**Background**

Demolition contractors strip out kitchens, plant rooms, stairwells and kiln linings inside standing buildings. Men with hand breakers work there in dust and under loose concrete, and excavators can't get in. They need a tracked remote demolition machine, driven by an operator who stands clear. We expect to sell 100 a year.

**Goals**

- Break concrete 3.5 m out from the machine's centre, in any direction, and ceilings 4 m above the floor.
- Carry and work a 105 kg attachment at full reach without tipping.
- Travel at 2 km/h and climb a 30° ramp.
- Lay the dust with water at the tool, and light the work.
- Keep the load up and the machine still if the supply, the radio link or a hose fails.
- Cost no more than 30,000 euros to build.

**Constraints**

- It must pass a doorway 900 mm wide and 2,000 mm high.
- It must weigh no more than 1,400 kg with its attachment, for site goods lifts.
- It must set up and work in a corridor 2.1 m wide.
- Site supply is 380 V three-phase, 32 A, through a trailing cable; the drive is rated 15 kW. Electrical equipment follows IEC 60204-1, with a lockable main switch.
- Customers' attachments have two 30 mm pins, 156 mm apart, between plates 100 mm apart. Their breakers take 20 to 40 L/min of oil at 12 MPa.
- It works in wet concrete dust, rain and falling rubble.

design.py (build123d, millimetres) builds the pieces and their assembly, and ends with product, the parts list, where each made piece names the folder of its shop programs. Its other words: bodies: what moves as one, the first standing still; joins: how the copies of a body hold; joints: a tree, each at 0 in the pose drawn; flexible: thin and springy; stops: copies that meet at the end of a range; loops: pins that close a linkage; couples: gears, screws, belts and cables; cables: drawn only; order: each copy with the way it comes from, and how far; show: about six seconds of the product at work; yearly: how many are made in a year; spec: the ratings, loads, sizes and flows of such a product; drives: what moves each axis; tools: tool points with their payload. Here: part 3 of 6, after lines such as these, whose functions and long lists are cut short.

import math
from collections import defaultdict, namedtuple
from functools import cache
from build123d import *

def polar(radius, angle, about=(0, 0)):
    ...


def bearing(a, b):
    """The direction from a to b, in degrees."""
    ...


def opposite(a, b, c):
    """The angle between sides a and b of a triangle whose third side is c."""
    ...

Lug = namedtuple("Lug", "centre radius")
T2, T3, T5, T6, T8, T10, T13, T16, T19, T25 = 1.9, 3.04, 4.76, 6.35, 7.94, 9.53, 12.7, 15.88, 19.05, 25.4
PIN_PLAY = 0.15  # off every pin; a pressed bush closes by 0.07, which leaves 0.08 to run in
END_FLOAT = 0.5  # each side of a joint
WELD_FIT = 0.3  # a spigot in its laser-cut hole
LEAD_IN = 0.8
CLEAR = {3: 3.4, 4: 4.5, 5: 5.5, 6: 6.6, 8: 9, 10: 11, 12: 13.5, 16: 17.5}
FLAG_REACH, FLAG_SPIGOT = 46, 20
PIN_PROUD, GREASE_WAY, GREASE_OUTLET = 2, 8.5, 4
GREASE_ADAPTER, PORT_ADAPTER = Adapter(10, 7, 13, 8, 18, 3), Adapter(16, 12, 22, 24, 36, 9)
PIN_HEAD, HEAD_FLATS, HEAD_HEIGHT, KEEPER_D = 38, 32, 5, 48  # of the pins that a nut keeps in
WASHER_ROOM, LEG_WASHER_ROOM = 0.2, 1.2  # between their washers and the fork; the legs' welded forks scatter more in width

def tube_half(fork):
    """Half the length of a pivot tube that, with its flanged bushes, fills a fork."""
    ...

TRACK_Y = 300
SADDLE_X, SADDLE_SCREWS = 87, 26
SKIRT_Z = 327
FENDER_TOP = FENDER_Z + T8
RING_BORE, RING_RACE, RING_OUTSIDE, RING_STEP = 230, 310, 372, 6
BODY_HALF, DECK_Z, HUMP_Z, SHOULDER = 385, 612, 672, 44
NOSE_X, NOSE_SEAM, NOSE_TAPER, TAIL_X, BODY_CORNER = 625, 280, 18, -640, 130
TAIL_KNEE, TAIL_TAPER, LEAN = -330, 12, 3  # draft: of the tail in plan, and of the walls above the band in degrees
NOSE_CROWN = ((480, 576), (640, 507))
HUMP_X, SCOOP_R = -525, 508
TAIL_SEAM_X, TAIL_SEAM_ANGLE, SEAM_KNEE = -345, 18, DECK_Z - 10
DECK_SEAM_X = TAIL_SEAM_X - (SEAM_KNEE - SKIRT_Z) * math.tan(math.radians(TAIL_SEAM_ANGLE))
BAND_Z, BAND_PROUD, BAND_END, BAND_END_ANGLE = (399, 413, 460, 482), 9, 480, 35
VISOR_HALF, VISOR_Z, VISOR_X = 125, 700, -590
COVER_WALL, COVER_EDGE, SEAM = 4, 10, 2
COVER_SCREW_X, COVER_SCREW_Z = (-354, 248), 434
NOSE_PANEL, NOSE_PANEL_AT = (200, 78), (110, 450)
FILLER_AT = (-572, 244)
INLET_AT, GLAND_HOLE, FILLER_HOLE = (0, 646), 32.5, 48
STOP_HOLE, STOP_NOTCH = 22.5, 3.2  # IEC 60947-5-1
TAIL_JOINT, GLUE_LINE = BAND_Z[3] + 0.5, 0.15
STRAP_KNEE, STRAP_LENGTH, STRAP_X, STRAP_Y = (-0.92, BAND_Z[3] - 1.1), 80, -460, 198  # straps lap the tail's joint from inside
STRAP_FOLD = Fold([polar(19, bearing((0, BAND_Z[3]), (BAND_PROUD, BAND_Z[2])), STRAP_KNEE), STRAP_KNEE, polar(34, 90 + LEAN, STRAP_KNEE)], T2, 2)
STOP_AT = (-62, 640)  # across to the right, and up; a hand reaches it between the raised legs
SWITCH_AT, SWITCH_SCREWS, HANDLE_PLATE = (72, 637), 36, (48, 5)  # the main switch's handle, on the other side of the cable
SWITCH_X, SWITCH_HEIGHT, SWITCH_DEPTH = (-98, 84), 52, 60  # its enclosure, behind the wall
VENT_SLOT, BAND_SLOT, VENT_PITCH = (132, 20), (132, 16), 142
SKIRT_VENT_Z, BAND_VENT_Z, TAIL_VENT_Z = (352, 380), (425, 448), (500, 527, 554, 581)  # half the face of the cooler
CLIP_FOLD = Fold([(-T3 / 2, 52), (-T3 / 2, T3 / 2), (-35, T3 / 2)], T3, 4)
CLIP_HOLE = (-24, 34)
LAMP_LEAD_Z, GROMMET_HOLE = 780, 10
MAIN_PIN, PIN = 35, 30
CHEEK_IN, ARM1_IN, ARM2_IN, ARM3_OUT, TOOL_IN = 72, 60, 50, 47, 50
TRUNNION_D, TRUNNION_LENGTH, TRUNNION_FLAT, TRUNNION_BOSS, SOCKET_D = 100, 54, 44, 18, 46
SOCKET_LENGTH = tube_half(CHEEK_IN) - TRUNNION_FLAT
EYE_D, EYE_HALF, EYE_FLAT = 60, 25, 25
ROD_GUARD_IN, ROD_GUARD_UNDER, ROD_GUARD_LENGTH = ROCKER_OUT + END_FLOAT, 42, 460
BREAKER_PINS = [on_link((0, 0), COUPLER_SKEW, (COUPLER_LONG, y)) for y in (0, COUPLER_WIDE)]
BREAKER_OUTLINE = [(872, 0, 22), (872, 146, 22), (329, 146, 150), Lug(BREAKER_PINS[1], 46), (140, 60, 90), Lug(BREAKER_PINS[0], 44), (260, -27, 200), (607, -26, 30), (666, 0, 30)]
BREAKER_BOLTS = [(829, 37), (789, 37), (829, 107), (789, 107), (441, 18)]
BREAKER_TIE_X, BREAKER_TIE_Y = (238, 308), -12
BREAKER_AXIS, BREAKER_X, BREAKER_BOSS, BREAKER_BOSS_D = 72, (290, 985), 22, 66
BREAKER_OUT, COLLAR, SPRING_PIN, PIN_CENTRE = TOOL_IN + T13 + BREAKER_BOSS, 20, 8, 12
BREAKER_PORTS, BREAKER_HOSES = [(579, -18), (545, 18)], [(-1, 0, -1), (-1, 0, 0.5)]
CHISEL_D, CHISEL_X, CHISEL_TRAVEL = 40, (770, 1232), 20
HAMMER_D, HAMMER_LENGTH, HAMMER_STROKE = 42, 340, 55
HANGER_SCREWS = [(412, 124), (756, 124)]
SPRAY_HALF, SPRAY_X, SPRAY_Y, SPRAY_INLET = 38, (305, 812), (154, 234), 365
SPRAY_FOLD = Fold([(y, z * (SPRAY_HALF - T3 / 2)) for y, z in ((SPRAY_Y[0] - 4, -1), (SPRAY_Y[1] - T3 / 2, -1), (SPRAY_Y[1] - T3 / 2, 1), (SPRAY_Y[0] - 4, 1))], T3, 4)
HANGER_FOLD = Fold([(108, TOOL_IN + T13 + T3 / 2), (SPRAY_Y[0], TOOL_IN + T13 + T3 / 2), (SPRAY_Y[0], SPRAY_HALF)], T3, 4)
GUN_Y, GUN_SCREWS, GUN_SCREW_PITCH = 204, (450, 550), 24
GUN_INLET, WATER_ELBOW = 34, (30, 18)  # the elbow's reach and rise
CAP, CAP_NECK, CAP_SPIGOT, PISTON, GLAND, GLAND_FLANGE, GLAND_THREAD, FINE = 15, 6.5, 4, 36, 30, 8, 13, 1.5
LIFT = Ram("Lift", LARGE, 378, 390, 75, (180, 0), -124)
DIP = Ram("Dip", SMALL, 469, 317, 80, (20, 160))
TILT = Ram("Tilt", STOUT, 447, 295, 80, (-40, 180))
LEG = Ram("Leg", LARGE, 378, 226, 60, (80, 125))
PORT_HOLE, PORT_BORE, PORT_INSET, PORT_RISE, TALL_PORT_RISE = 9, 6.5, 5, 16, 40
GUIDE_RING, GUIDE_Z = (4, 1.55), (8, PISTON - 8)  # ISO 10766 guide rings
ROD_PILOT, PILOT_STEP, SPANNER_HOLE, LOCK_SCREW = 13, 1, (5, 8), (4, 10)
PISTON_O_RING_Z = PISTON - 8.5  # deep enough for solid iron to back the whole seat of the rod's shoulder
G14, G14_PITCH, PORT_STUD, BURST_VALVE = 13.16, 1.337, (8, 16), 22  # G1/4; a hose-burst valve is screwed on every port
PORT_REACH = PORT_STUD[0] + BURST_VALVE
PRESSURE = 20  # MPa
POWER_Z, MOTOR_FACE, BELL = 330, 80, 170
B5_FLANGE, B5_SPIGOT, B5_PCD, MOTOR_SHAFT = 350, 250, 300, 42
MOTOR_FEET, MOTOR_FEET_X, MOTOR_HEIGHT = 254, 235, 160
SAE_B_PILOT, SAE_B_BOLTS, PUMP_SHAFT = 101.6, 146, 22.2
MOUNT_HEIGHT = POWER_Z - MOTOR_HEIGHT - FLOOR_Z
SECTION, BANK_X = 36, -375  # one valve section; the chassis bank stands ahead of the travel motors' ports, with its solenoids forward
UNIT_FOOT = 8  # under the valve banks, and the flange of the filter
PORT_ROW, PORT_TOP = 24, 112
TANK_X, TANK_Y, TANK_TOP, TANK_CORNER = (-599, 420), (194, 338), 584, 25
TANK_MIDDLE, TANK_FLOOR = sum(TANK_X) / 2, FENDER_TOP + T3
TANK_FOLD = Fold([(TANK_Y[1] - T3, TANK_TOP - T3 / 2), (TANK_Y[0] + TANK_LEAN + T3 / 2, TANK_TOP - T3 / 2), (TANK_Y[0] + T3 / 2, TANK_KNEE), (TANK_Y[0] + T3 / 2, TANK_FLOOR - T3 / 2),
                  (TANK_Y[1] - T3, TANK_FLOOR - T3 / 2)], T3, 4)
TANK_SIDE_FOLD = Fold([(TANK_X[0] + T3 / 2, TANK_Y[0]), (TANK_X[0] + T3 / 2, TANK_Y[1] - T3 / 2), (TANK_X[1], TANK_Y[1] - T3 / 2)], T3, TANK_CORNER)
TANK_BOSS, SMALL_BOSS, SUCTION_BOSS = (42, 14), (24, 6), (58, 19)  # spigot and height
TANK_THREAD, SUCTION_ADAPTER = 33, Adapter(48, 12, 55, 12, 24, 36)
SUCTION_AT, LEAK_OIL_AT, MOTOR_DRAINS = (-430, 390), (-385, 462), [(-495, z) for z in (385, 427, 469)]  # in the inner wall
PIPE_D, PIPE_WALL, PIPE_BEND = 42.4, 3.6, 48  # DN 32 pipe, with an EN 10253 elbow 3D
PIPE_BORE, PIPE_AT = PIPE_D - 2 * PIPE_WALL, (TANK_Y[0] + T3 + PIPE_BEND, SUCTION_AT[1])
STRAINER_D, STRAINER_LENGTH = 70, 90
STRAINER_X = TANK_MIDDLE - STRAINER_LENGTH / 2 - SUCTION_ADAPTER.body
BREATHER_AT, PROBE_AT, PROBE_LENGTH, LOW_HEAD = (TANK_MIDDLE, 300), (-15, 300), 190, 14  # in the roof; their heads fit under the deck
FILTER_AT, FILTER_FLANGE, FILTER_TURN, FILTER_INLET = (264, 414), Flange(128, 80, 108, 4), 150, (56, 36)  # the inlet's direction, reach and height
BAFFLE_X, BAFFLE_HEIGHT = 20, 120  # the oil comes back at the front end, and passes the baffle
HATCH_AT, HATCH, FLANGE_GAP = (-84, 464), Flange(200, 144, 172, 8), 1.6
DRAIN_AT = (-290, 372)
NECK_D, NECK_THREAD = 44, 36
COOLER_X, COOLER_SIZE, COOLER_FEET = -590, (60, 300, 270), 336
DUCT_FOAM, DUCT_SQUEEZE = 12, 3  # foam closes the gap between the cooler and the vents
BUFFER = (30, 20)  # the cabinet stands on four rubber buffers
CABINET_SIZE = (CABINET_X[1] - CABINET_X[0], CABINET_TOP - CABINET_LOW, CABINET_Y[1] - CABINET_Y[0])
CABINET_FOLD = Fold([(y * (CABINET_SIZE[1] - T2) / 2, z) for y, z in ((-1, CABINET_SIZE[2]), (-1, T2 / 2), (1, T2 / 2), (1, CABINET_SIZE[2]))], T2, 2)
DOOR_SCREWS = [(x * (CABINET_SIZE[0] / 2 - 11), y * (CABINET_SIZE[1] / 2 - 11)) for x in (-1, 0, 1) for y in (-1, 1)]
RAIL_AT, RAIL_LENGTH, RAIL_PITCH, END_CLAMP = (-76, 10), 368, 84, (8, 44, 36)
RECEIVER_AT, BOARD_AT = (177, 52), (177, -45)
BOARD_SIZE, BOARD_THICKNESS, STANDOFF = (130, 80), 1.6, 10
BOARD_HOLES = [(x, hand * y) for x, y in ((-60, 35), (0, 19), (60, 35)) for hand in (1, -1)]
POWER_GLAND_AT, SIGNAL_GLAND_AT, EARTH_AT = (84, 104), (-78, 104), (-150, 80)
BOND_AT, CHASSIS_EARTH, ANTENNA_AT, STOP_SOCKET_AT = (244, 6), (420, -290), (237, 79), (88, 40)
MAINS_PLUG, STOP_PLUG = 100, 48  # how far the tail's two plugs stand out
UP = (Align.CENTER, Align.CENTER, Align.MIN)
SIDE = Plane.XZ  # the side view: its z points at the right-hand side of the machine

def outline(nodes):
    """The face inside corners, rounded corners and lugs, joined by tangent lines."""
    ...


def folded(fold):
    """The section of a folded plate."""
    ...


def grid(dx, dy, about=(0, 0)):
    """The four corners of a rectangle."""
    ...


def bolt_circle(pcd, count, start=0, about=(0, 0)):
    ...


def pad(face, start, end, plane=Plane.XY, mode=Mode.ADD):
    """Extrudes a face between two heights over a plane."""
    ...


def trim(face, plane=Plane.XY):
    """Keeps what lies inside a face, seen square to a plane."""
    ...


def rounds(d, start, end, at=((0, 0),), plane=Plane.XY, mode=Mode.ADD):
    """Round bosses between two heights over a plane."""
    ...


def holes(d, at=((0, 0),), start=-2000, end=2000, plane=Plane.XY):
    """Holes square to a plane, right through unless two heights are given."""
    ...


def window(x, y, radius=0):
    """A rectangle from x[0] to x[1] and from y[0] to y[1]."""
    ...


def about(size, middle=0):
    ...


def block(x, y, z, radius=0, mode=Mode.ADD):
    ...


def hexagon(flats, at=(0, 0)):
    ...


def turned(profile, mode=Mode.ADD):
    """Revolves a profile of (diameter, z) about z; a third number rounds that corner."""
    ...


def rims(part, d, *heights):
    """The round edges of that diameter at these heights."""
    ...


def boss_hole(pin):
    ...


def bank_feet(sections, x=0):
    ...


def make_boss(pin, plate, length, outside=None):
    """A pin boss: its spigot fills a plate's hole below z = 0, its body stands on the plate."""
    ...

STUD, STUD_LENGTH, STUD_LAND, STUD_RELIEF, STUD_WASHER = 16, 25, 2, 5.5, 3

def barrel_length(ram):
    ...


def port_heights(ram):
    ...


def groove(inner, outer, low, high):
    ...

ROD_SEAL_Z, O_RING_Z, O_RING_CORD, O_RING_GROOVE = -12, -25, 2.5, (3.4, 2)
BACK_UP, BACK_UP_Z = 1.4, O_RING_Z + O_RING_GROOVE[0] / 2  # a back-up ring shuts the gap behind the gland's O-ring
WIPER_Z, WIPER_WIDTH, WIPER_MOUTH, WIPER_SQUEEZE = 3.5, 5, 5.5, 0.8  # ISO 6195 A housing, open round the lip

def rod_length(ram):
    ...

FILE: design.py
def make_rod_guard_end():
    with BuildPart() as plate:
        block((-12, ROD_GUARD_UNDER), about(2 * EYE_HALF - 2), (0, T5))
        holes(CLEAR[6], [(0, y) for y in about(SADDLE_SCREWS)])
    return plate.part


def make_breaker_plate():
    with BuildPart() as plate:
        pad(outline(BREAKER_OUTLINE), 0, T13)
        holes(boss_hole(PIN), BREAKER_PINS)
        holes(CLEAR[16], BREAKER_BOLTS)
        holes(10, HANGER_SCREWS)
    return plate.part


def make_breaker_tie():
    """Welded between the breaker's plates."""
    with BuildPart() as tie:
        block(BREAKER_TIE_X, about(2 * TOOL_IN), (0, T16))
    return tie.part


HAMMER_FACE = CHISEL_X[0]
HAMMER_LAND = (HAMMER_FACE - 210, HAMMER_FACE - 130)
RETAINER_X, BUSH_PINS, VALVE_PLUG = 900, [(928, 22), (968, 22)], (675, 10)


def make_breaker():
    """Back head with its nitrogen chamber, cylinder block with the switching valve, and front head."""
    axis, (back, nose) = [(BREAKER_AXIS, 0)], BREAKER_X
    with BuildPart() as body:
        for x, y in (((back, 410), (22, 122)), ((410, 640), (0, 124)), ((640, 700), (12, 122)), ((700, nose), (22, 122))):
            pad(window(y, about(2 * TOOL_IN), 6), *x, Plane.YZ)
        for y, z in grid(68, 68, axis[0]):
            pad(hexagon(22, (y, z)), back - 16, back, Plane.YZ)  # tie rod nuts
        holes(66, axis, back + 20, 400, Plane.YZ)
        holes(HAMMER_D + 0.1, axis, 400, HAMMER_FACE, Plane.YZ)
        holes(HAMMER_D + 6.1, axis, HAMMER_LAND[0] - HAMMER_STROKE, HAMMER_LAND[1], Plane.YZ)
        holes(CHISEL_D + 0.2, axis, HAMMER_FACE, nose, Plane.YZ)
        block(about(16, RETAINER_X), about(60, BREAKER_AXIS), (CHISEL_D / 2 - 6, CHISEL_D / 2 + 4))  # the chisel's retaining pin
        holes(18, [(RETAINER_X, 22)], -26, -22, SIDE)
        holes(8, BUSH_PINS, -28, -22, SIDE)
        holes(12, [VALVE_PLUG], -16, -12, SIDE)
        holes(CLEAR[16], BREAKER_BOLTS)
        holes(20, BREAKER_PORTS, -16, 0, SIDE)
    return body.part


def make_breaker_piston():
    with BuildPart() as piston:
        rounds(HAMMER_D, HAMMER_FACE - HAMMER_LENGTH, HAMMER_FACE, plane=Plane.YZ)
        rounds(HAMMER_D + 6, *HAMMER_LAND, plane=Plane.YZ)
    return piston.part


def make_chisel():
    start, tip = CHISEL_X
    with BuildPart() as chisel:
        revolve(outline([(start, 0), (tip, 0), (tip, 3), (tip - 55, CHISEL_D / 2), (start, CHISEL_D / 2)]), Axis.X)
        block((RETAINER_X - 8, RETAINER_X + 8 + CHISEL_TRAVEL), about(60), (CHISEL_D / 2 - 6.2, CHISEL_D), mode=Mode.SUBTRACT)
    return chisel.part


def make_drilled_boss():
    with BuildPart() as boss:
        add(make_boss(PIN, T13, BREAKER_BOSS, BREAKER_BOSS_D))
        holes(SPRING_PIN, [(0, BREAKER_BOSS / 2)], plane=Plane.YZ)
    return boss.part


def make_lower_breaker_pin():
    with BuildPart() as pin:
        rounds(PIN - PIN_PLAY, -BREAKER_OUT, BREAKER_OUT)
        chamfer(pin.edges().filter_by(GeomType.CIRCLE), 2)
        holes(SPRING_PIN, [(0, BREAKER_OUT - BREAKER_BOSS / 2)], plane=Plane.YZ)
        holes(PIN_CENTRE, start=BREAKER_OUT - 3)  # takes the drift that drives it out
    return pin.part


def make_upper_breaker_pin():
    end = BREAKER_OUT + END_FLOAT + COLLAR + 6
    with BuildPart() as pin:
        rounds(PIN - PIN_PLAY, -BREAKER_OUT, end)
        rounds(PIN + 12, -BREAKER_OUT - 8, -BREAKER_OUT)
        chamfer(rims(pin, PIN - PIN_PLAY, end) + rims(pin, PIN + 12, -BREAKER_OUT - 8), 2)
        holes(SPRING_PIN, [(0, BREAKER_OUT + END_FLOAT + COLLAR / 2)], plane=Plane.YZ)
    return pin.part


def make_pin_collar():
    with BuildPart() as collar:
        rounds(56, 0, COLLAR)
        holes(PIN)
        chamfer(collar.edges().filter_by(GeomType.CIRCLE), LEAD_IN)
        holes(SPRING_PIN, [(0, COLLAR / 2)], plane=Plane.YZ)
    return collar.part


def make_spring_pin(d=SPRING_PIN, length=70):
    with BuildPart() as pin:
        rounds(d, *about(length))
        holes(round(0.6 * d))
    return pin.part


def make_breaker_elbow():
    with BuildPart() as elbow:
        rounds(20, -14, 0)
        pad(hexagon(27), 0, 20)
        with BuildLine(Plane.XZ):
            FilletPolyline((0, 20), (0, 62), (40, 62), radius=24)
        sweep(Face(Wire.make_circle(8, Plane.XY.offset(20))))
        rounds(23, 40, 76, [(0, 62)], Plane.YZ)
    return elbow.part


def make_spray_channel():
    with BuildPart() as channel:
        pad(folded(SPRAY_FOLD), *SPRAY_X, Plane.YZ)
        block(about(36, SPRAY_INLET), (100, GUN_Y + 14), (0, 50), 17, Mode.SUBTRACT)
        holes(CLEAR[6], [(x, z) for x in GUN_SCREWS for z in about(GUN_SCREW_PITCH)], plane=SIDE)
    return channel.part


HANGER_MIDDLE = (HANGER_SCREWS[0][0] + HANGER_SCREWS[1][0]) / 2


def make_spray_hanger():
    with BuildPart() as hanger:
        pad(folded(HANGER_FOLD), *about(372), Plane.YZ)
        holes(CLEAR[10], [(x - HANGER_MIDDLE, y) for x, y in HANGER_SCREWS])
    return hanger.part


GUN_FOOT = SPRAY_Y[1] - T3 - GUN_Y


def make_spray_gun():
    with BuildPart() as gun:
        revolve(outline([(228, 0), (800, 0), (800, 14), (765, 14), (755, 7), (400, 7), (400, 12), (335, 12), (335, 10), (228, 16, 8)]), Axis.X)
        rounds(18, 0, GUN_INLET, [(SPRAY_INLET, 0)])
        holes(G14, [(SPRAY_INLET, 0)], start=GUN_INLET - 12)
        for x in GUN_SCREWS:
            block(about(20, x), (-12, GUN_FOOT), about(40))
        holes(6, [(x, z) for x in GUN_SCREWS for z in about(GUN_SCREW_PITCH)], -GUN_FOOT, 12 - GUN_FOOT, SIDE)
    return gun.part


def make_water_elbow():
    """Swivels on its stud; the tube is pushed in along +x."""
    reach, rise = WATER_ELBOW
    with BuildPart() as elbow:
        rounds(G14, -8, 0)
        pad(hexagon(17), 0, 8)
        rounds(15, 8, rise + 9)
        rounds(14, -reach, 0, [(0, rise)], Plane.YZ)
        rounds(17, 2 - reach, 14 - reach, [(0, rise)], Plane.YZ)
    return elbow.part



def body_plan(inset):
    half, waist = BODY_HALF - NOSE_TAPER, BODY_HALF - TAIL_TAPER
    side = [(NOSE_X, half, BODY_CORNER), (NOSE_SEAM, BODY_HALF), (TAIL_KNEE, BODY_HALF, BODY_CORNER), (TAIL_X, waist, BODY_CORNER)]
    plan = outline(side + [(p[0], -p[1], *p[2:]) for p in reversed(side)])
    return Face(plan.outer_wire().offset_2d(-inset, kind=Kind.INTERSECTION)) if inset else plan


def band_section(inset):
    """The raised band as (distance outside the wall, z), from 2 inside the wall."""
    low, under, over, high = BAND_Z
    lower, upper = (under - low) / BAND_PROUD, (high - over) / BAND_PROUD
    lift, drop = (inset * math.tan(math.atan2(1, slope) / 2) for slope in (lower, upper))
    return [(-2 - inset, low - 2 * lower + lift), (BAND_PROUD - inset, under + lift), (BAND_PROUD - inset, over - drop), (-2 - inset, high + 2 * upper - drop)]


def creases(part):
    """The edges above the band where two faces meet at an angle."""
    faces = defaultdict(list)
    for face in part.faces():
        for edge in face.edges():
            faces[edge].append(face)
    return [e for e, pair in faces.items() if len(pair) == 2 and (e @ 0.5).Z > BAND_Z[3] and pair[0].normal_at(e @ 0.5).get_angle(pair[1].normal_at(e @ 0.5)) > 5]


@cache
def hull(inset=0, low=SKIRT_Z):
    """The body as one solid; with an inset, the room inside its covers."""
    diagonal, section, waist = inset * math.sqrt(2), band_section(inset), BAND_Z[3]
    with BuildPart() as walls:
        pad(body_plan(inset), low, waist)
        extrude(Plane.XY.offset(waist) * body_plan(inset), amount=VISOR_Z + 20 - waist, dir=(0, 0, 1), taper=LEAN)
    with BuildPart() as hump:
        add(walls.part)
        trim(window((TAIL_X - 10, 0), (waist + 50, HUMP_Z - inset)), SIDE)
        split(bisect_by=Plane((HUMP_X, 0, HUMP_Z), z_dir=(1, 0, 1)).offset(-inset), keep=Keep.BOTTOM)
        with Locations((0, 0, DECK_Z - 20)):
            Cone(SCOOP_R - 20 + diagonal, SCOOP_R + 80 + diagonal, 100, align=UP, mode=Mode.SUBTRACT)  # clears the turret's swing
        holes(2 * (SCOOP_R - 20 + diagonal))
        fillet([e for e in creases(hump.part) if (e @ 0.5).Z > DECK_Z - 19 or abs((e @ 0.5).Y) > 350 and (e @ 0.5).Z > waist + 51], COVER_EDGE - inset)
    with BuildPart() as visor:
        front = VISOR_X + 16 - 1.8 * inset
        pad(outline([(TAIL_X, HUMP_Z - 40), (front, HUMP_Z - 40), (front, HUMP_Z - 9), (TAIL_X, VISOR_Z + 7 - 1.2 * inset)]), -BODY_HALF, BODY_HALF, SIDE)
        side = [(VISOR_HALF - diagonal + drop, HUMP_Z - drop) for drop in (50, -50)]
        trim(outline(side + [(-y, z) for y, z in reversed(side)]), Plane.YZ)
        add(walls.part, mode=Mode.INTERSECT)
        fillet([e for e in visor.edges() if e.bounding_box().max.Z > HUMP_Z], COVER_EDGE - 2 - inset)
    with BuildPart() as band:
        with BuildLine():
            side = [(NOSE_SEAM, BODY_HALF), (TAIL_KNEE, BODY_HALF), (TAIL_X, BODY_HALF - TAIL_TAPER)]
            FilletPolyline(*side, *((x, -y) for x, y in reversed(side)), radius=BODY_CORNER)
        sweep(Plane.YZ.offset(NOSE_SEAM) * outline([(BODY_HALF + out, z) + (COVER_EDGE - inset,) * (out > 0) for out, z in section]))
    with BuildPart() as band_end:
        flank = Plane((NOSE_SEAM, -BODY_HALF, 0), x_dir=(NOSE_X - NOSE_SEAM, NOSE_TAPER, 0), z_dir=(NOSE_TAPER, NOSE_SEAM - NOSE_X, 0))
        slant, levels = math.radians(BAND_END_ANGLE), []
        for (out, under), (_, over) in ((section[0], section[3]), (section[1], section[2])):
            tip, knee = (BAND_END - NOSE_SEAM - (waist - over) / math.sin(slant) - (z - BAND_Z[0]) / math.tan(slant) for z in (under, over))
            levels.append(flank.offset(out) * outline([(-1, under), (tip, under + tip / 40), (knee, over, 140 - waist + over), (-1, over)]))
        loft(levels, ruled=True)
        fillet(band_end.faces().sort_by(Axis.Y)[0].edges().sort_by(Axis.X)[1:], COVER_EDGE - inset)
        mirror(about=Plane.XZ)
    with BuildPart() as body:
        add(walls.part)
        with BuildSketch(SIDE):
            with BuildLine():
                (x1, z1), (x2, z2) = NOSE_CROWN
                crown = ThreePointArc((NOSE_SEAM, DECK_Z - inset), polar(-inset, 73, (x1, z1)), polar(-inset, 60, (x2, z2)))
                Polyline(crown @ 1, (x2, low), (TAIL_X - 10, low), (TAIL_X - 10, DECK_Z - inset), crown @ 0)
            make_face()
        extrude(amount=BODY_HALF + 10, both=True, mode=Mode.INTERSECT)
        ridge = BODY_HALF + DECK_Z - SHOULDER - diagonal
        trim(outline([(ridge - low, low), (0, ridge), (low - ridge, low)]), Plane.YZ)
        for hand in (1, -1):  # the shoulders narrow with the nose
            split(bisect_by=Plane((NOSE_SEAM - 20, 0, ridge), z_dir=(0.028, hand, 1)), keep=Keep.BOTTOM)
        fillet(creases(body.part), COVER_EDGE - inset)
        add([hump.part, visor.part, band.part, band_end.part])
        shift = inset * math.tan(math.atan(1 / 3.5) / 2)
        for y in (-NOSE_PANEL_AT[0], NOSE_PANEL_AT[0]):  # two sunk panels in the nose
            loft([Plane.YZ.offset(NOSE_X - inset + out) * window(about(NOSE_PANEL[0] + 2 * (3.5 * out + shift), y), about(NOSE_PANEL[1] + 2 * (3.5 * out + shift), NOSE_PANEL_AT[1]), 24 + 3.5 * out + shift)
                  for out in (1, -4)], ruled=True, mode=Mode.SUBTRACT)
    return body.part


def tail_seam(shift):
    """The plane of the slanted seam of the tail; its z points forward and up."""
    return Plane((TAIL_SEAM_X, 0, SKIRT_Z), x_dir=(0, 1, 0), z_dir=Vector(1, 0, 0).rotate(Axis.Y, -TAIL_SEAM_ANGLE)).offset(shift)


@cache
def body_shell():
    with BuildPart() as shell:
        add(hull())
        add(hull(COVER_WALL, SKIRT_Z - 20), mode=Mode.SUBTRACT)
    return shell.part


def make_nose_cover():
    with BuildPart() as cover:
        add(body_shell())
        split(bisect_by=Plane.YZ.offset(NOSE_SEAM + SEAM / 2), keep=Keep.TOP)
    return cover.part


DECK_HOLE = RING_OUTSIDE + 12


def make_side_cover(hand):
    with BuildPart() as cover:
        add(body_shell())
        trim(window((DECK_SEAM_X, NOSE_SEAM - SEAM), (SEAM / 2, 500)))
        split(bisect_by=tail_seam(SEAM / 2), keep=Keep.TOP)
        holes(DECK_HOLE)
        holes(CLEAR[8], [(x, COVER_SCREW_Z) for x in COVER_SCREW_X], plane=SIDE)
        if hand < 0:
            mirror(about=Plane.XZ, mode=Mode.REPLACE)
    return cover.part


# The tail seen from behind, upright and in its leaning wall; y is the height.
TAIL_BACK = Plane((TAIL_X, 0, 0), x_dir=(0, -1, 0), z_dir=(-1, 0, 0))
TAIL_WALL = Plane(Pos(TAIL_X, 0, BAND_Z[3]) * Rot(Y=LEAN - 90) * Rot(Z=-90) * Pos(0, -BAND_Z[3]))
TAIL_EDGE = DECK_SEAM_X - SEAM / 2 / math.cos(math.radians(TAIL_SEAM_ANGLE))
TAIL_VENTS, BAND_VENTS, SKIRT_VENTS = ([(y, z) for y in about(VENT_PITCH) for z in rows] for rows in (TAIL_VENT_Z, BAND_VENT_Z, SKIRT_VENT_Z))
INLET_HOLE_AT, STOP_HOLE_AT, SWITCH_HOLE_AT = (tuple(TAIL_BACK.to_local_coords(TAIL_WALL.from_local_coords((*at, -COVER_WALL / 2))))[:2] for at in (INLET_AT, STOP_AT, SWITCH_AT))
STOP_NOTCH_AT = polar(STOP_HOLE / 2, 90, STOP_HOLE_AT)
HANDLE_SCREWS = grid(SWITCH_SCREWS, SWITCH_SCREWS)


def make_tail_cover():
    with BuildPart() as cover:
        add(body_shell())
        trim(outline([(TAIL_X - 20, 0), polar(-300, 90 + TAIL_SEAM_ANGLE, (TAIL_EDGE, SEAM_KNEE)), (TAIL_EDGE, SEAM_KNEE), (TAIL_EDGE, 800), (TAIL_X - 20, 800)]), SIDE)
        split(bisect_by=Plane.XY.offset(TAIL_JOINT), keep=Keep.TOP)
        with BuildSketch(TAIL_BACK):  # cooler vents, cable inlet, stop button and main switch
            with Locations(*TAIL_VENTS):
                SlotOverall(*VENT_SLOT)
            for at, d in ((INLET_HOLE_AT, GLAND_HOLE), (STOP_HOLE_AT, STOP_HOLE), (STOP_NOTCH_AT, STOP_NOTCH), (SWITCH_HOLE_AT, STOP_HOLE)):
                with Locations(at):
                    Circle(d / 2)
        extrude(amount=-4 * COVER_WALL, mode=Mode.SUBTRACT)
        holes(CLEAR[4], grid(SWITCH_SCREWS, SWITCH_SCREWS, SWITCH_AT), -2 * COVER_WALL, 1, TAIL_WALL)
        holes(FILLER_HOLE, [FILLER_AT], start=HUMP_Z - 20)
    return cover.part


def make_tail_skirt():
    """Formed apart from the tail, since the band would lock it on the tool, and bonded under it."""
    with BuildPart() as skirt:
        add(body_shell())
        split(bisect_by=tail_seam(-SEAM / 2), keep=Keep.BOTTOM)
        split(bisect_by=Plane.XY.offset(TAIL_JOINT - GLUE_LINE), keep=Keep.BOTTOM)
        with BuildSketch(TAIL_BACK):  # cooler vents
            for places, slot in ((SKIRT_VENTS, VENT_SLOT), (BAND_VENTS, BAND_SLOT)):
                with Locations(*places):
                    SlotOverall(*slot)
        extrude(amount=4 * COVER_WALL, both=True, mode=Mode.SUBTRACT)
    return skirt.part


def make_tail_strap():
    with BuildPart() as strap:
        pad(folded(STRAP_FOLD), *about(STRAP_LENGTH), SIDE)
    return strap.part


COOLER_BACK = COOLER_X - COOLER_SIZE[0] / 2
COOLER_TOP = SKIRT_Z + COOLER_SIZE[2]
DUCT_X = TAIL_X + COVER_WALL - DUCT_SQUEEZE
DUCT_LEAN = (COOLER_TOP - BAND_Z[3]) * math.tan(math.radians(LEAN))


def make_duct_cheek():
    """Cut to the line of the tail's wall."""
    wall = [(DUCT_X, SKIRT_Z), *((DUCT_X - out, z) for out, z in zip((0, BAND_PROUD, BAND_PROUD, 0), BAND_Z)), (DUCT_X + DUCT_LEAN, COOLER_TOP)]
    with BuildPart() as cheek:
        pad(outline([(COOLER_BACK, SKIRT_Z), (COOLER_BACK, COOLER_TOP), *reversed(wall)]), *about(DUCT_FOAM))
    return cheek.part


def make_duct_strip():
    with BuildPart() as strip:
        block((DUCT_X, COOLER_BACK), about(COOLER_SIZE[1] - 2 * DUCT_FOAM), (0, DUCT_FOAM))
    return strip.part


def make_cover_clip():
    """Bonded inside the nose or tail; its foot reaches out past the seam, where a driver gets at the bolt."""
    with BuildPart() as clip:
        pad(folded(CLIP_FOLD), *about(90), SIDE)
        edge = [(1, 22), (-9, 22), (-14, 45, 4), (CLIP_FOLD.path[-1][0], 45, 4)]
        trim(outline(edge + [(p[0], -p[1], *p[2:]) for p in reversed(edge)]))
        holes(CLEAR[8], [(CLIP_HOLE[0], y) for y in about(2 * CLIP_HOLE[1])])
    return clip.part


# ======== Power unit; z runs from the motor's flange toward the pump, y is up

def make_electric_motor():
    fins = [polar(r, a + da) for a in range(0, 360, 15) for r, da in ((136, -3), (155, -1), (155, 1), (136, 3))]
    with BuildPart() as motor:
        turned([(0, 5), (B5_SPIGOT - 0.05, 5), (B5_SPIGOT - 0.05, 0), (B5_FLANGE, 0), (B5_FLANGE, -15), (240, -15), (240, -70), (0, -70)])
        pad(outline(fins), -390, -70)
        turned([(0, -390), (308, -390), (308, -460), (250, -495), (0, -495)])
        block(about(150), (130, 215), (-290, -150), 10)  # terminal box
        for x in about(MOTOR_FEET):
            block(about(50, x), (-MOTOR_HEIGHT, 18 - MOTOR_HEIGHT), about(300, -MOTOR_FEET_X))
            block(about(20, x * 0.75), (10 - MOTOR_HEIGHT, -80), about(200, -MOTOR_FEET_X))
        holes(14.5, grid(MOTOR_FEET, MOTOR_FEET, (0, -MOTOR_FEET_X)), MOTOR_HEIGHT - 18, MOTOR_HEIGHT, SIDE)
        holes(18.5, bolt_circle(B5_PCD, 4, 45), -15, 0)
        holes(45.1, start=-400)
        holes(161, start=-340, end=-120)
    return motor.part


def make_motor_rotor():
    with BuildPart() as rotor:
        rounds(45, -399.9, 5)
        rounds(160, -339, -121)
        rounds(MOTOR_SHAFT, 5, 110)
        block((0, MOTOR_SHAFT / 2 + 3), about(12), (20, 105))
    return rotor.part


def make_bell_housing():
    with BuildPart() as bell:
        turned([(B5_SPIGOT, 0), (B5_FLANGE, 0), (B5_FLANGE, 20), (250, 20), (190, BELL), (SAE_B_PILOT, BELL), (SAE_B_PILOT, BELL - 20), (178, BELL - 20), (232, 7), (B5_SPIGOT, 7)])
        holes(16, bolt_circle(B5_PCD, 4, 45), 0, 20)
        holes(12, bolt_circle(SAE_B_BOLTS, 2), BELL - 20, BELL)
    return bell.part


def make_jaw_coupling():
    with BuildPart() as coupling:
        turned([(MOTOR_SHAFT, 60), (75, 60), (75, 92), (95, 92), (95, 134), (60, 134), (60, 158), (PUMP_SHAFT, 158), (PUMP_SHAFT, 110), (MOTOR_SHAFT, 110)])
        block((0, MOTOR_SHAFT / 2 + 3.3), about(12), (60, 110), mode=Mode.SUBTRACT)
        block((0, PUMP_SHAFT / 2 + 3), about(6.35), (110, 158), mode=Mode.SUBTRACT)
    return coupling.part


def make_pump():
    with BuildPart() as pump:
        rounds(SAE_B_PILOT - 0.05, -9, 0)
        pad(outline([Lug((SAE_B_BOLTS / 2, 0), 15), Lug((0, 1), 60), Lug((-SAE_B_BOLTS / 2, 0), 15), Lug((0, -1), 60)]), 0, 14)
        pad(window(about(118), about(136), 40), 14, 195)
        block(about(44), (68, 104), (90, 190), 4)  # load-sensing regulator
        holes(14, bolt_circle(SAE_B_BOLTS, 2))
        holes(25.1, end=150)
    return pump.part


def make_pump_shaft():
    with BuildPart() as shaft:
        rounds(25, -12, 149.9)
        rounds(PUMP_SHAFT, -48, -12)
        block((0, PUMP_SHAFT / 2 + 2.7), about(6.35), (-45, -16))
    return shaft.part


def make_rubber_mount():
    with BuildPart() as mount:
        rounds(50, 0, MOUNT_HEIGHT)
        rounds(10, MOUNT_HEIGHT, MOUNT_HEIGHT + 35)
        holes(10, end=14)
    return mount.part


def make_valve_bank(sections):
    """Inlet, working sections with their solenoid heads, and end plate; the work ports look up."""
    width = sections * SECTION
    with BuildPart() as bank:
        block(about(90), about(width + 100), (0, UNIT_FOOT), 6)
        block(about(96), about(width + 56), (UNIT_FOOT, 100), 4)
        for k in range(sections):
            y = (k - (sections - 1) / 2) * SECTION
            block((-105, 62), about(SECTION - 4, y), (22, 84), 3)
            rounds(22, 100, PORT_TOP, [(-PORT_ROW, y), (PORT_ROW, y)])
        holes(CLEAR[8], bank_feet(sections))
    return bank.part


def make_oil_cooler():
    deep, wide, high = COOLER_SIZE
    with BuildPart() as cooler:
        block(about(deep), about(wide), (0, high), 4)
        block(about(40), about(COOLER_FEET + 26), (0, 4), 4)
        for z in range(30, high - 25, 14):
            block((-deep / 2, 4 - deep / 2), about(wide - 50), (z, z + 8), mode=Mode.SUBTRACT)
        rounds(236, deep / 2, deep / 2 + 36, [(0, high / 2)], Plane.YZ)
        holes(226, [(0, high / 2)], deep / 2, deep / 2 + 36, Plane.YZ)
        rounds(20, deep / 2, deep / 2 + 30, [(0, high / 2)], Plane.YZ)  # the fan motor's stator
        for d in range(236, 60, -20):  # finger guard
            rounds(d, deep / 2 + 36, deep / 2 + 40, [(0, high / 2)], Plane.YZ)
            holes(d - 8, [(0, high / 2)], deep / 2 + 36, deep / 2 + 40, Plane.YZ)
        for y, z in ((232, 12), (12, 232)):
            block((deep / 2 + 36, deep / 2 + 40), about(y), about(z, high / 2))
        rounds(56, deep / 2 + 36, deep / 2 + 40, [(0, high / 2)], Plane.YZ)
        holes(CLEAR[8], [(0, y) for y in about(COOLER_FEET)])
    return cooler.part


def make_cooler_fan():
    with BuildPart() as fan:
        rounds(90, 0.2, 34)
        holes(20.1, end=30.2)
        for angle in range(0, 360, 60):
            pad(outline([polar(40, angle - 18), polar(108, angle - 8), polar(108, angle + 26), polar(40, angle + 18)]), 16, 22)
    return fan.part


def make_return_filter():
    """Its bowl and diffuser lie in the tank, under z = 0. A valve in the bowl shuts the tank off as the cap is unscrewed."""
    reach, height = FILTER_INLET
    bowl, head = FILTER_FLANGE.bore - 4, FILTER_FLANGE.bore + 4
    with BuildPart() as unit:
        turned([(0, -260), (60, -260), (60, -160), (bowl, -150), (bowl, 0), (FILTER_FLANGE.d, 0), (FILTER_FLANGE.d, UNIT_FOOT), (head, UNIT_FOOT), (head, 62), (0, 62)])
        pad(hexagon(32), 62, 74)
        rounds(34, 0, reach, [(0, height)], Plane.YZ)
        rounds(20, 0, reach, [(0, height)], SIDE)  # blockage switch
        holes(CLEAR[8], flange_screws(FILTER_FLANGE))
    return unit.part


# ======== Oil tank

def make_tank_trough():
    rear, front, outer = TANK_X[0] + T3, TANK_X[1] - T3, TANK_Y[1] - T3
    with BuildPart() as trough:
        pad(folded(TANK_FOLD), rear, front, Plane.YZ)
        trim(outline([(rear, 0), (front, 0), (front, outer), (rear, outer, TANK_CORNER)]))
        for (spigot, _), places in ((SUCTION_BOSS, [SUCTION_AT]), (TANK_BOSS, [LEAK_OIL_AT]), (SMALL_BOSS, MOTOR_DRAINS)):
            holes(spigot + WELD_FIT, places, -TANK_Y[0] - T3, 0, SIDE)
        holes(NECK_D - 4 + WELD_FIT, [FILLER_AT], start=TANK_TOP - T3)
        holes(SMALL_BOSS[0] + WELD_FIT, [BREATHER_AT, PROBE_AT], start=TANK_TOP - T3)
    return trough.part


def make_tank_front():
    with BuildPart() as end:
        block((TANK_Y[0], TANK_Y[1] - T3), (FENDER_TOP, TANK_TOP), (0, T3))
        holes(FILTER_FLANGE.bore + 10, [FILTER_AT])
    return end.part


def make_tank_side():
    """Runs round the rear corner, inside that of the tail, and closes the tank's end."""
    with BuildPart() as side:
        pad(folded(TANK_SIDE_FOLD), FENDER_TOP, TANK_TOP)
        holes(TANK_BOSS[0] + WELD_FIT, [DRAIN_AT], plane=SIDE)
        holes(HATCH.bore - 10, [HATCH_AT], plane=SIDE)
    return side.part


def make_tank_baffle():
    """The oil flows over it; its cut corners let the tank drain."""
    inner, outer, low, corner = TANK_Y[0] + T3, TANK_Y[1] - T3, TANK_FLOOR, 30
    with BuildPart() as baffle:
        pad(outline([(inner + corner, low), (outer - corner, low), (outer, low + corner), (outer, low + BAFFLE_HEIGHT), (inner, low + BAFFLE_HEIGHT), (inner, low + corner)]), 0, T3)
    return baffle.part


def flange_screws(flange):
    return bolt_circle(flange.pcd, flange.screws, 45)


def make_flange_part(flange, thickness, hole, opening=True):
    """The ring under the hatch or the filter, its gasket, or the hatch's lid."""
    with BuildPart() as part:
        rounds(flange.d, 0, thickness)
        if opening:
            holes(flange.bore)
        holes(hole, flange_screws(flange))
    return part.part


def make_tank_boss(size, thread):
    spigot, height = size
    with BuildPart() as boss:
        rounds(spigot, -T3, 0)
        rounds(spigot + 8, 0, height)
        holes(thread)
    return boss.part


def make_suction_boss():
    """A threaded socket; the suction pipe is welded on its back."""
    with BuildPart() as boss:
        add(make_tank_boss(SUCTION_BOSS, round(PIPE_BORE)))
        holes(SUCTION_ADAPTER.thread, start=1)
        groove(PIPE_BORE, SUCTION_ADAPTER.thread + 0.4, 1, 6)
    return boss.part


def make_suction_elbow():
    """Turns about z, from +y to -x."""
    with BuildPart() as elbow:
        with BuildSketch(Plane.YZ):
            with Locations((PIPE_BEND, 0)):
                Circle(PIPE_D / 2)
                Circle(PIPE_BORE / 2, mode=Mode.SUBTRACT)
        revolve(axis=Axis.Z, revolution_arc=90)
    return elbow.part


def make_suction_pipe():
    with BuildPart() as pipe:
        rounds(PIPE_D, 0, STRAINER_X - SUCTION_BOSS[1] - T3 - SUCTION_AT[0] - PIPE_BEND)
        holes(PIPE_BORE)
    return pipe.part


def make_pipe_stay():
    with BuildPart() as stay:
        block(about(PIPE_D + 10, PIPE_AT[0]), (TANK_FLOOR, PIPE_AT[1] - 8), (0, T3))
        holes(PIPE_D, [PIPE_AT])
    return stay.part


def make_strainer():
    neck = SUCTION_ADAPTER
    with BuildPart() as strainer:
        rounds(neck.thread, -neck.stud, 0)
        pad(hexagon(neck.flats), 0, neck.body)
        rounds(STRAINER_D, neck.body, neck.body + STRAINER_LENGTH)
        holes(neck.bore, end=neck.body + STRAINER_LENGTH - 2)
    return strainer.part


def make_roof_fitting(head, stem=0):
    """The breather, or with a stem the oil probe."""
    with BuildPart() as fitting:
        rounds(PORT_ADAPTER.thread, -SMALL_BOSS[1] - 3, 0)
        pad(hexagon(PORT_ADAPTER.flats), 0, 5)
        rounds(head, 5, LOW_HEAD)
        if stem:
            rounds(10, -stem, 0)
    return fitting.part


NECK_HEIGHT = HUMP_Z - COVER_WALL - 1 - TANK_TOP


def make_filler_neck():
    with BuildPart() as neck:
        rounds(NECK_D - 4, -T3, 0)
        rounds(NECK_D, 0, NECK_HEIGHT)
        holes(33.5)
        holes(NECK_THREAD, start=NECK_HEIGHT - 16)
        groove(30, NECK_THREAD + 0.4, NECK_HEIGHT - 20, NECK_HEIGHT - 16)
    return neck.part


def make_filler_cap():
    with BuildPart() as cap:
        turned([(0, -14), (NECK_THREAD, -14), (NECK_THREAD, 0), (42, 0), (42, 5.5), (66, 5.5), (66, 10), (40, 12), (40, 22), (62, 22), (62, 46), (0, 46)])
        fillet(rims(cap, 62, 46), 16)
        holes(24, bolt_circle(78, 6), start=22)  # flutes for the fingers
        rounds(5, -210, -14)  # dipstick
    return cap.part

def make_tank_fitting(inside_d, inside, outside_d, outside):
    """Screws into a tank boss, and seals on its face with a captive ring (ISO 9974)."""
    with BuildPart() as fitting:
        rounds(inside_d, -inside, -14)
        rounds(TANK_THREAD, -14, 0)
        pad(hexagon(41), 0, 12)
        rounds(outside_d, 12, outside)
    return fitting.part


def make_foot_tab():
    with BuildPart() as tab:
        pad(outline([(-20, -18), (13, -18, 6), (13, 18, 6), (-20, 18)]), 0, T8)
        holes(CLEAR[8])
    return tab.part


# ======== Electrical cabinet; x is forward, y up, and z runs from its back to its door

def make_cabinet_shell():
    with BuildPart() as shell:
        pad(folded(CABINET_FOLD), *about(CABINET_SIZE[0] - 2 * T3), Plane.YZ)
        holes(12.5, [ANTENNA_AT], end=0, plane=SIDE)
    return shell.part


def make_cabinet_end(socket):
    with BuildPart() as end:
        block(about(CABINET_SIZE[1]), (0, CABINET_SIZE[2]), (0, T3))
        holes(GLAND_HOLE, [POWER_GLAND_AT, SIGNAL_GLAND_AT])
        if socket:
            holes(12.5, [STOP_SOCKET_AT])
    return end.part


def make_door_part(thickness, hole, opening=True, floor=0):
    """The door, its gasket or the frame under them, whose holes are blind so that none passes the gasket by."""
    with BuildPart() as part:
        block(about(CABINET_SIZE[0]), about(CABINET_SIZE[1]), (0, thickness), 3)
        if opening:
            block(about(CABINET_SIZE[0] - 42), about(CABINET_SIZE[1] - 42), (0, thickness), 6, Mode.SUBTRACT)
        holes(hole, DOOR_SCREWS, start=floor)
    return part.part


RAIL_SCREWS = [(RAIL_AT[0] + k * RAIL_PITCH, RAIL_AT[1]) for k in range(-2, 3)]
BOARD_SCREWS = [(BOARD_AT[0] + x, BOARD_AT[1] + y) for x, y in BOARD_HOLES]
RECEIVER_SCREWS = [(x, RECEIVER_AT[1]) for x in about(136, RECEIVER_AT[0])]


def make_cabinet_panel():
    with BuildPart() as panel:
        block(about(CABINET_SIZE[0] - 30), about(CABINET_SIZE[1] - 50), (0, T6), 4)
        holes(5, RAIL_SCREWS)
        holes(4, RECEIVER_SCREWS)
        holes(3, BOARD_SCREWS)
        holes(6, [EARTH_AT, BOND_AT])
    return panel.part


def make_din_rail():
    """EN 60715 top hat, 35 x 7.5."""
    half = [(13.5, 0), (13.5, 6.5), (17.5, 6.5), (17.5, 7.5), (12.5, 7.5), (12.5, 1)]
    with BuildPart() as rail:
        pad(outline(half + [(-y, z) for y, z in reversed(half)]), *about(RAIL_LENGTH), Plane.YZ)
        holes(CLEAR[5], [(x - RAIL_AT[0], 0) for x, _ in RAIL_SCREWS])
    return rail.part


def make_rail_device(wide, high, deep):
    """Switchgear that snaps on the rail, with a terminal step above and below."""
    with BuildPart() as device:
        block(about(wide), about(high), (4, deep * 0.7))
        block(about(wide), about(45), (deep * 0.7, deep))
        block(about(wide), about(35), (6.5, 7.5), mode=Mode.SUBTRACT)
        block(about(wide), about(33.8), (4, 6.5), mode=Mode.SUBTRACT)
    return device.part


def make_receiver():
    with BuildPart() as receiver:
        block(about(150), about(30), (0, 1), 4)
        block(about(120), about(70), (0, 48), 6)
        holes(CLEAR[4], [(x - RECEIVER_AT[0], 0) for x, _ in RECEIVER_SCREWS])
    return receiver.part


def make_antenna():
    """Stands on the cabinet, under the plastic deck."""
    with BuildPart() as antenna:
        turned([(0, -10), (12, -10), (12, 0), (48, 0), (48, 12), (38, 22), (0, 22)])
    return antenna.part


def make_output_board():
    with BuildPart() as board:
        block(about(BOARD_SIZE[0]), about(BOARD_SIZE[1]), (0, BOARD_THICKNESS))
        holes(3.2, BOARD_HOLES)
    return board.part


def make_standoff():
    with BuildPart() as standoff:
        pad(hexagon(5.5), 0, STANDOFF)
        rounds(3, -4, 0)
        holes(3, start=STANDOFF - 6)
    return standoff.part


def make_earth_stud():
    with BuildPart() as terminal:
        rounds(6, -6, 20)
        pad(hexagon(10), 0, 5)
        rounds(14, 5, 9)
        pad(hexagon(10), 9, 14)
    return terminal.part


def make_cable_gland():
    with BuildPart() as gland:
        rounds(32, -13, 0)
        pad(hexagon(36), 0, 6)
        turned([(0, 6), (34, 6), (34, 22), (26, 30), (0, 30)])
        holes(21)
    return gland.part


def make_mains_inlet():
    """The cabinet's half of the mains connector, with its pins in a keyed, threaded shroud."""
    with BuildPart() as inlet:
        rounds(32, -13, 0)
        pad(hexagon(41), 0, 6)
        rounds(36, 6, 26)
        holes(28, start=12)
        block((11, 15), about(4), (12, 26))
    return inlet.part


def make_mains_plug():
    """Its coupling ring screws on the inlet's shroud."""
    with BuildPart() as plug:
        turned([(36, 12), (48, 12), (48, 36), (42, 38), (42, MAINS_PLUG - 22), (28, MAINS_PLUG), (0, MAINS_PLUG), (0, 13), (27.6, 13), (27.6, 26), (36, 26)])
        block((10.8, 15), about(4.4), (13, 26), mode=Mode.SUBTRACT)
    return plug.part


def make_stop_socket():
    with BuildPart() as socket:
        rounds(12, -10, 12)
        pad(hexagon(17), 0, 3)
    return socket.part


def make_stop_plug():
    with BuildPart() as plug:
        turned([(12, 4), (15, 4), (15, STOP_PLUG - 12), (9, STOP_PLUG), (0, STOP_PLUG), (0, 12), (12, 12)])
    return plug.part


def make_cabinet_buffer():
    with BuildPart() as buffer:
        rounds(BUFFER[0], 0, BUFFER[1])
        rounds(8, -8, 0)
        holes(8, start=BUFFER[1] - 10)
    return buffer.part


def make_grommet():
    with BuildPart() as grommet:
        turned([(6.5, -2), (15, -2), (15, 0), (GROMMET_HOLE, 0), (GROMMET_HOLE, T2), (15, T2), (15, T2 + 2), (6.5, T2 + 2)])
    return grommet.part


def make_stop_button():
    with BuildPart() as button:
        turned([(0, -30), (22, -30), (22, 0), (30, 0), (30, 10), (20, 10), (20, 18), (40, 18), (40, 26), (28, 31), (0, 32)])
        rounds(STOP_NOTCH - 0.6, -3, 0, [(0, STOP_HOLE / 2)])  # keeps it from turning
    return button.part


SWITCH_INLET = (INLET_AT[0] - SWITCH_AT[0], INLET_AT[1] - SWITCH_AT[1])
SWITCH_OUTLET = Plane((SWITCH_X[1], 0, -SWITCH_DEPTH / 2), x_dir=(0, 1, 0), z_dir=(1, 0, 0))


def make_main_switch():
    """Lies against the inside of the tail's wall, z = 0; the trailing cable's gland screws through the wall into it."""
    with BuildPart() as switch:
        block(SWITCH_X, about(SWITCH_HEIGHT), (-SWITCH_DEPTH, 0), 6)
        rounds(42, -16, 0, [SWITCH_INLET])
        holes(32, [SWITCH_INLET], start=COVER_WALL - 14)
        holes(32, start=-14, plane=SWITCH_OUTLET)
        holes(4, HANDLE_SCREWS, start=-10)
        block(about(6.2), about(6.2), (-18, 0), mode=Mode.SUBTRACT)
    return switch.part


def make_switch_handle():
    """On its plate, with a square shaft; a padlock goes through its grip when it is off."""
    side, plate = HANDLE_PLATE
    with BuildPart() as handle:
        block(about(side), about(side), (0, plate), 4)
        rounds(36, plate, 14)
        block(about(12), about(34), (14, 32), 4)
        rounds(22, -3, 0)
        block(about(6), about(6), (-20, 0))
        holes(8, [(8, 23)], plane=Plane.YZ)
        holes(CLEAR[4], HANDLE_SCREWS)
    return handle.part


# ======== Standard fasteners

def make_cap_screw(d, length):
    """ISO 4762."""
    head, key = {3: (5.5, 2.5), 4: (7, 3), 5: (8.5, 4), 6: (10, 5), 8: (13, 6), 10: (16, 8), 12: (18, 10), 16: (24, 14)}[d]
    with BuildPart() as screw:
        rounds(d, -length, 0)
        rounds(head, 0, d)
        pad(hexagon(key), 0.45 * d, d, mode=Mode.SUBTRACT)
    return screw.part


def make_hex_bolt(d, length):
    """ISO 4017."""
    flats, high = {8: (13, 5.3), 10: (16, 6.4), 12: (18, 7.5), 16: (24, 10)}[d]
    with BuildPart() as bolt:
        rounds(d, -length, 0)
        pad(hexagon(flats), 0, high)
    return bolt.part


def make_button_screw(d, length):
    """ISO 7380."""
    with BuildPart() as screw:
        revolve(Plane.XZ * outline([(0, -length), (d / 2, -length), (d / 2, 0), (0.875 * d, 0), (0.7 * d, 0.55 * d, 0.55 * d), (0, 0.55 * d)]), Axis.Z)
        pad(hexagon({4: 2.5, 5: 3, 6: 4, 8: 5}[d]), 0.2 * d, d, mode=Mode.SUBTRACT)
    return screw.part


def make_set_screw(d, length):
    """ISO 4029."""
    with BuildPart() as screw:
        turned([(0, -length), (d / 2, -length), (d, d / 4 - length), (d, 0), (0, 0)])
        pad(hexagon(d / 2), -0.6 * d, 0, mode=Mode.SUBTRACT)
    return screw.part


def make_countersunk_screw(d, length):
    """ISO 10642."""
    with BuildPart() as screw:
        turned([(0, -length), (d, -length), (d, -0.62 * d), (2.24 * d, 0), (0, 0)])
        pad(hexagon({8: 5, 12: 8}[d]), -0.44 * d, 0, mode=Mode.SUBTRACT)
    return screw.part


def make_nut(d, flats, high, collar=0):
    with BuildPart() as nut:
        pad(hexagon(flats), 0, high)
        if collar:
            turned([(0, high), (0.94 * flats, high), (0.8 * flats, high + collar), (0, high + collar)])
        holes(d)
    return nut.part


def make_washer(bore, outside, thickness):
    with BuildPart() as washer:
        rounds(outside, 0, thickness)
        holes(bore)
    return washer.part


# ======== Where each copy goes, what it is joined to, and in which order
# Rollers and idlers are filled with fluid grease and sealed for life

PLACES, BODIES, JOINS, JOINTS, LOOPS, STOPS, COUPLES, DRIVES = defaultdict(list), defaultdict(list), [], [], [], [], [], []
BODIES["chassis"] = []
HERE, FLIP, ALONG_X = Location(), Rot(180, 0, 0), Rot(0, 90, 0)
ABOVE, BELOW, AHEAD, BEHIND, LEFT, RIGHT = (0, 0, 1), (0, 0, -1), (1, 0, 0), (-1, 0, 0), (0, 1, 0), (0, -1, 0)


def spot(frame, *point):
    return [round(v, 3) for v in (frame * Pos(*point)).position]


def heading(frame, way=ABOVE):
    return [round(v, 6) for v in (frame * Pos(*way)).position - frame.position]


def facing(origin, z_dir, x_dir=AHEAD):
    return Plane(origin, x_dir=x_dir, z_dir=z_dir).location


def link_frame(origin, angle, view=SIDE.location):
    return view * Pos(*origin) * Rot(Z=angle)


def face_out(at, z):
    """A place z off a link's middle plane that looks away from it."""
    return Pos(*at, z) * (HERE if z > 0 else FLIP)


def face_in(at, z):
    return face_out(at, z) * FLIP


def lying(hand, inner, thickness, at=(0, 0)):
    """A side plate whose inner face lies that far off the middle plane."""
    return Pos(*at, inner if hand > 0 else -inner - thickness)


class Build:
    """A sub-assembly: it places copies in its own frame and keeps the steps that put them there."""

    def __init__(self, name, body, frame=HERE):
        self.name, self.body, self.frame, self.steps = name, body, frame, []

    def place(self, piece, place=HERE, body=None):
        PLACES[piece].append(self.frame * place)
        BODIES[body or self.body].append(copy := f"{piece}-{len(PLACES[piece])}")
        return copy

    def step(self, copies, way=None, travel=400, path=None, **words):
        if path:
            words["path"] = [heading(self.frame, move) for move in path]
        elif way and self.steps:
            words.update({"from": heading(self.frame, way), "travel": travel})
        self.steps.append({"put": copies, **words})

    def put(self, piece, place=HERE, way=None, travel=400, path=None, body=None, in_place=None, **joins):
        """One copy; it comes along its own z unless a way is given. joins: kind=the copies that it is joined to."""
        copy = self.place(piece, place, body)
        if in_place:
            self.step([copy], in_place=in_place)
        else:
            self.step([copy], way or heading(place), travel, path)
        for kind, others in joins.items():
            JOINS.extend([copy, other, kind] for other in ([others] if isinstance(others, str) else others))
        return copy

    def screw(self, piece, face, points=((0, 0),), travel=60):
        """A set of fasteners on one face."""
        copies = [self.place(piece, face * Pos(*p)) for p in points]
        self.step(copies, heading(face), travel)
        return copies

    def aside(self, name, place=HERE, body=None):
        return Build(f"{self.name} {name}".strip(), body or self.body, self.frame * place)

    def take(self, other, way=None, travel=400, path=None):
        """Fits a sub-assembly that was built aside."""
        self.step(["@" + other.name], way, travel, path)
        self.steps.insert(-1, {"group": other.name, "steps": other.steps})

    def bushes(self, piece, tube, at, half):
        for hand in (1, -1):
            self.put(piece, face_out(at, hand * half), travel=60, press=tube)

    def flag_pin(self, piece, at, half, angle, hand=-1, frame=HERE, body=None, bolt="Bolt M8x16", outlet=0, feed="Grease nipple"):
        place = frame * Pos(*at) * Rot(Z=angle) * face_out((0, 0), hand * half)
        pin = self.aside(f"{piece.lower()} {len(PLACES[piece]) + 1}", place, body)
        shank = pin.put(piece, Pos(Z=-half) * Rot(Z=hand * outlet))
        pin.put("Pin flag", travel=30, weld=shank)
        pin.put(feed, Pos(Z=-2 * half - PIN_PROUD) * FLIP, travel=30)
        self.take(pin, heading(place), 2 * half + 30)
        self.put(bolt, place * Pos(FLAG_REACH, 0, T5), travel=30, body=body)

    def nut_pin(self, piece, place, half, washer="Pin washer", body=None, room=WASHER_ROOM):
        pin = self.aside(f"{piece.lower()} {len(PLACES[piece]) + 1}", place, body)
        pin.put(piece)
        pin.put("Grease nipple", Pos(Z=-half - HEAD_HEIGHT) * FLIP, travel=30)
        self.take(pin, heading(place, BELOW), 2 * half + 60)
        self.put(washer, place * Pos(Z=half + room), travel=STUD_LENGTH + 2, body=body)
        self.put("Lock nut M16", place * Pos(Z=half + room + STUD_WASHER), travel=STUD_LENGTH, body=body)


def hinge(name, on, moves, frame, **words):
    JOINTS.append({"name": name, "type": "hinge", "on": on, "moves": moves, "at": spot(frame, 0, 0), "axis": heading(frame), **words})


def swing(pivot, ends, ram):
    """How far the link on a cylinder's rod turns until the cylinder is closed, and until it is open."""
    a, b = (math.dist(pivot, end) for end in ends)
    sense = math.copysign(1, math.sin(math.radians(bearing(pivot, ends[1]) - bearing(pivot, ends[0]))))
    return [sense * (opposite(a, b, length) - opposite(a, b, math.dist(*ends))) for length in (ram.closed, ram.closed + ram.stroke)]


def main_axis(name, on, moves, frame, jack, ends, **words):
    """A hinge that a cylinder moves; its range ends where the stroke does. after: strokes that keep the breaker off the ground and the body meanwhile."""
    ends = [round(angle, 2) + 0.0 for angle in ends]
    hinge(name, on, moves, frame, range=sorted(ends), **words)
    STOPS.extend({"joint": name, "at": at, "between": pair} for at, pair in zip(ends, jack.stops))
    jack.stroke.update(words)


def cylinder(ram, name, ends, on, moves, view=SIDE.location, hoses=(BEHIND, BEHIND), stop=None):
    """Builds a cylinder and its joints. hoses: the way that each port's elbow points. stop: the length at which two other copies end its stroke, and these."""
    size, length, frame = ram.size, math.dist(*ends), link_frame(ends[0], bearing(*ends), view)
    out, mouth = length - ram.closed, ram.start + barrel_length(ram)

    def axial(x):
        return Pos(x, 0) * ALONG_X

    whole = Build(f"{name} cylinder", f"{name} barrel", frame)
    barrel = whole.put(f"{ram.name} barrel", axial(ram.start) * Rot(Z=180))
    cap = whole.put(f"{size.name} base cap", axial(ram.start), BEHIND, 30, weld=barrel)
    if ram is LIFT:
        collar = whole.put("Trunnion collar", ALONG_X, BEHIND, 200, weld=barrel)
        sockets = [(hand, whole.put("Trunnion socket", face_out((0, 0), hand * (TRUNNION_FLAT + SOCKET_LENGTH / 2)), travel=30, weld=collar)) for hand in (1, -1)]
        bushes = [("Short bush", face_out((0, 0), hand * tube_half(CHEEK_IN)), socket) for hand, socket in sockets]
    else:
        bushes = [("Eye bush", HERE, whole.put("Cylinder eye", Rot(Z=180), BEHIND, 30, weld=cap))]
    whole.ports, outlets = [], []
    for height, angle, way in zip(port_heights(ram), ram.ports, hoses):
        seat = Rot(X=angle) * facing((ram.start + height, 0, size.outside / 2), ABOVE, way)
        elbow, rise = ("Tall port elbow", TALL_PORT_RISE) if ram is DIP and not whole.ports else ("Port elbow", PORT_RISE)
        whole.put(elbow, seat, travel=30, weld=barrel)
        outlets.append(seat * Pos(Z=rise) * Plane.YZ.offset(PORT_STUD[0]).location)
        whole.ports.append([whole.body, spot(frame * seat, PORT_REACH, 0, rise), heading(frame * seat, BEHIND)])
    if ram is LEG:
        whole.put("Guard saddle", facing((SADDLE_X, 0, 0), AHEAD, BELOW), LEFT, 30, weld=barrel)
    for bush, place, seat in bushes:
        whole.put(bush, place, travel=60, press=seat)
    for outlet in outlets:
        whole.put("Burst valve", outlet, travel=12)

    rod = whole.aside("rod", body=f"{name} rod")
    shoulder = length - EYE_FLAT - rod_length(ram)
    bar = rod.put(f"{ram.name} rod", axial(shoulder))
    eye = rod.put("Tilt rod eye" if ram is TILT else "Cylinder eye", Pos(length, 0), AHEAD, 30, weld=bar)
    rod.put("Eye bush", Pos(length, 0), travel=60, press=eye)
    head = whole.aside("gland", axial(mouth))
    gland = head.put(f"{size.kit} gland")
    for seal, z in ((f"{size.kit} rod seal", ROD_SEAL_Z), (f"{size.kit} wiper", WIPER_Z), (f"{size.name} back-up ring", BACK_UP_Z), (f"{size.name} gland O-ring", O_RING_Z)):
        head.put(seal, Pos(Z=z), BELOW if z < 0 else ABOVE, 40)
    rod.take(head, BEHIND, ram.closed)
    plunger = rod.aside("piston", axial(shoulder - PISTON))
    piston = plunger.put(f"{size.kit} piston")
    plunger.put(f"{size.kit} piston O-ring", Pos(Z=PISTON_O_RING_Z), ABOVE, 20)
    rod.take(plunger, BEHIND, 50)
    rod.put("Set screw M4x10", axial(shoulder - PISTON) * facing((0, size.stud / 2 + LOCK_SCREW[1], GUIDE_Z[0]), LEFT), travel=30)
    for z in reversed(GUIDE_Z):
        rod.put(f"{size.name} guide ring", axial(shoulder - PISTON + z), BEHIND, 40)
    rod.put(f"{size.name} piston seal", axial(shoulder - PISTON / 2), BEHIND, 40)
    whole.take(rod, AHEAD, ram.closed)

    hinge(f"{name} cylinder", on, whole.body, frame)
    longest, last = stop or (ram.closed + ram.stroke, [piston, gland])
    JOINTS.append({"name": f"{name} stroke", "type": "slide", "on": whole.body, "moves": rod.body, "at": spot(frame, mouth, 0), "axis": heading(frame, AHEAD), "range": [round(-out, 2), round(longest - length, 2)]})
    whole.stroke, whole.stops = JOINTS[-1], [[piston, cap], last]
    STOPS.extend({"joint": f"{name} stroke", "at": at, "between": pair} for at, pair in zip(JOINTS[-1]["range"], whole.stops))
    LOOPS.append({"between": [rod.body, moves], "at": spot(frame, length, 0), "axis": heading(frame)})
    pull, push = (round(PRESSURE * math.pi / 4 * area, -2) for area in (size.bore ** 2 - size.rod ** 2, size.bore ** 2))
    DRIVES.append({"joint": f"{name} stroke", "by": [barrel, piston], "rated": pull, "peak": push, "speed": ram.speed, "brake": True})
    return whole


machine = Build("", "chassis")
HANDS = {"left": 1, "right": -1}


def track_view(hand):
    """The side view through a track's middle."""
    return Pos(Y=hand * TRACK_Y) * SIDE.location
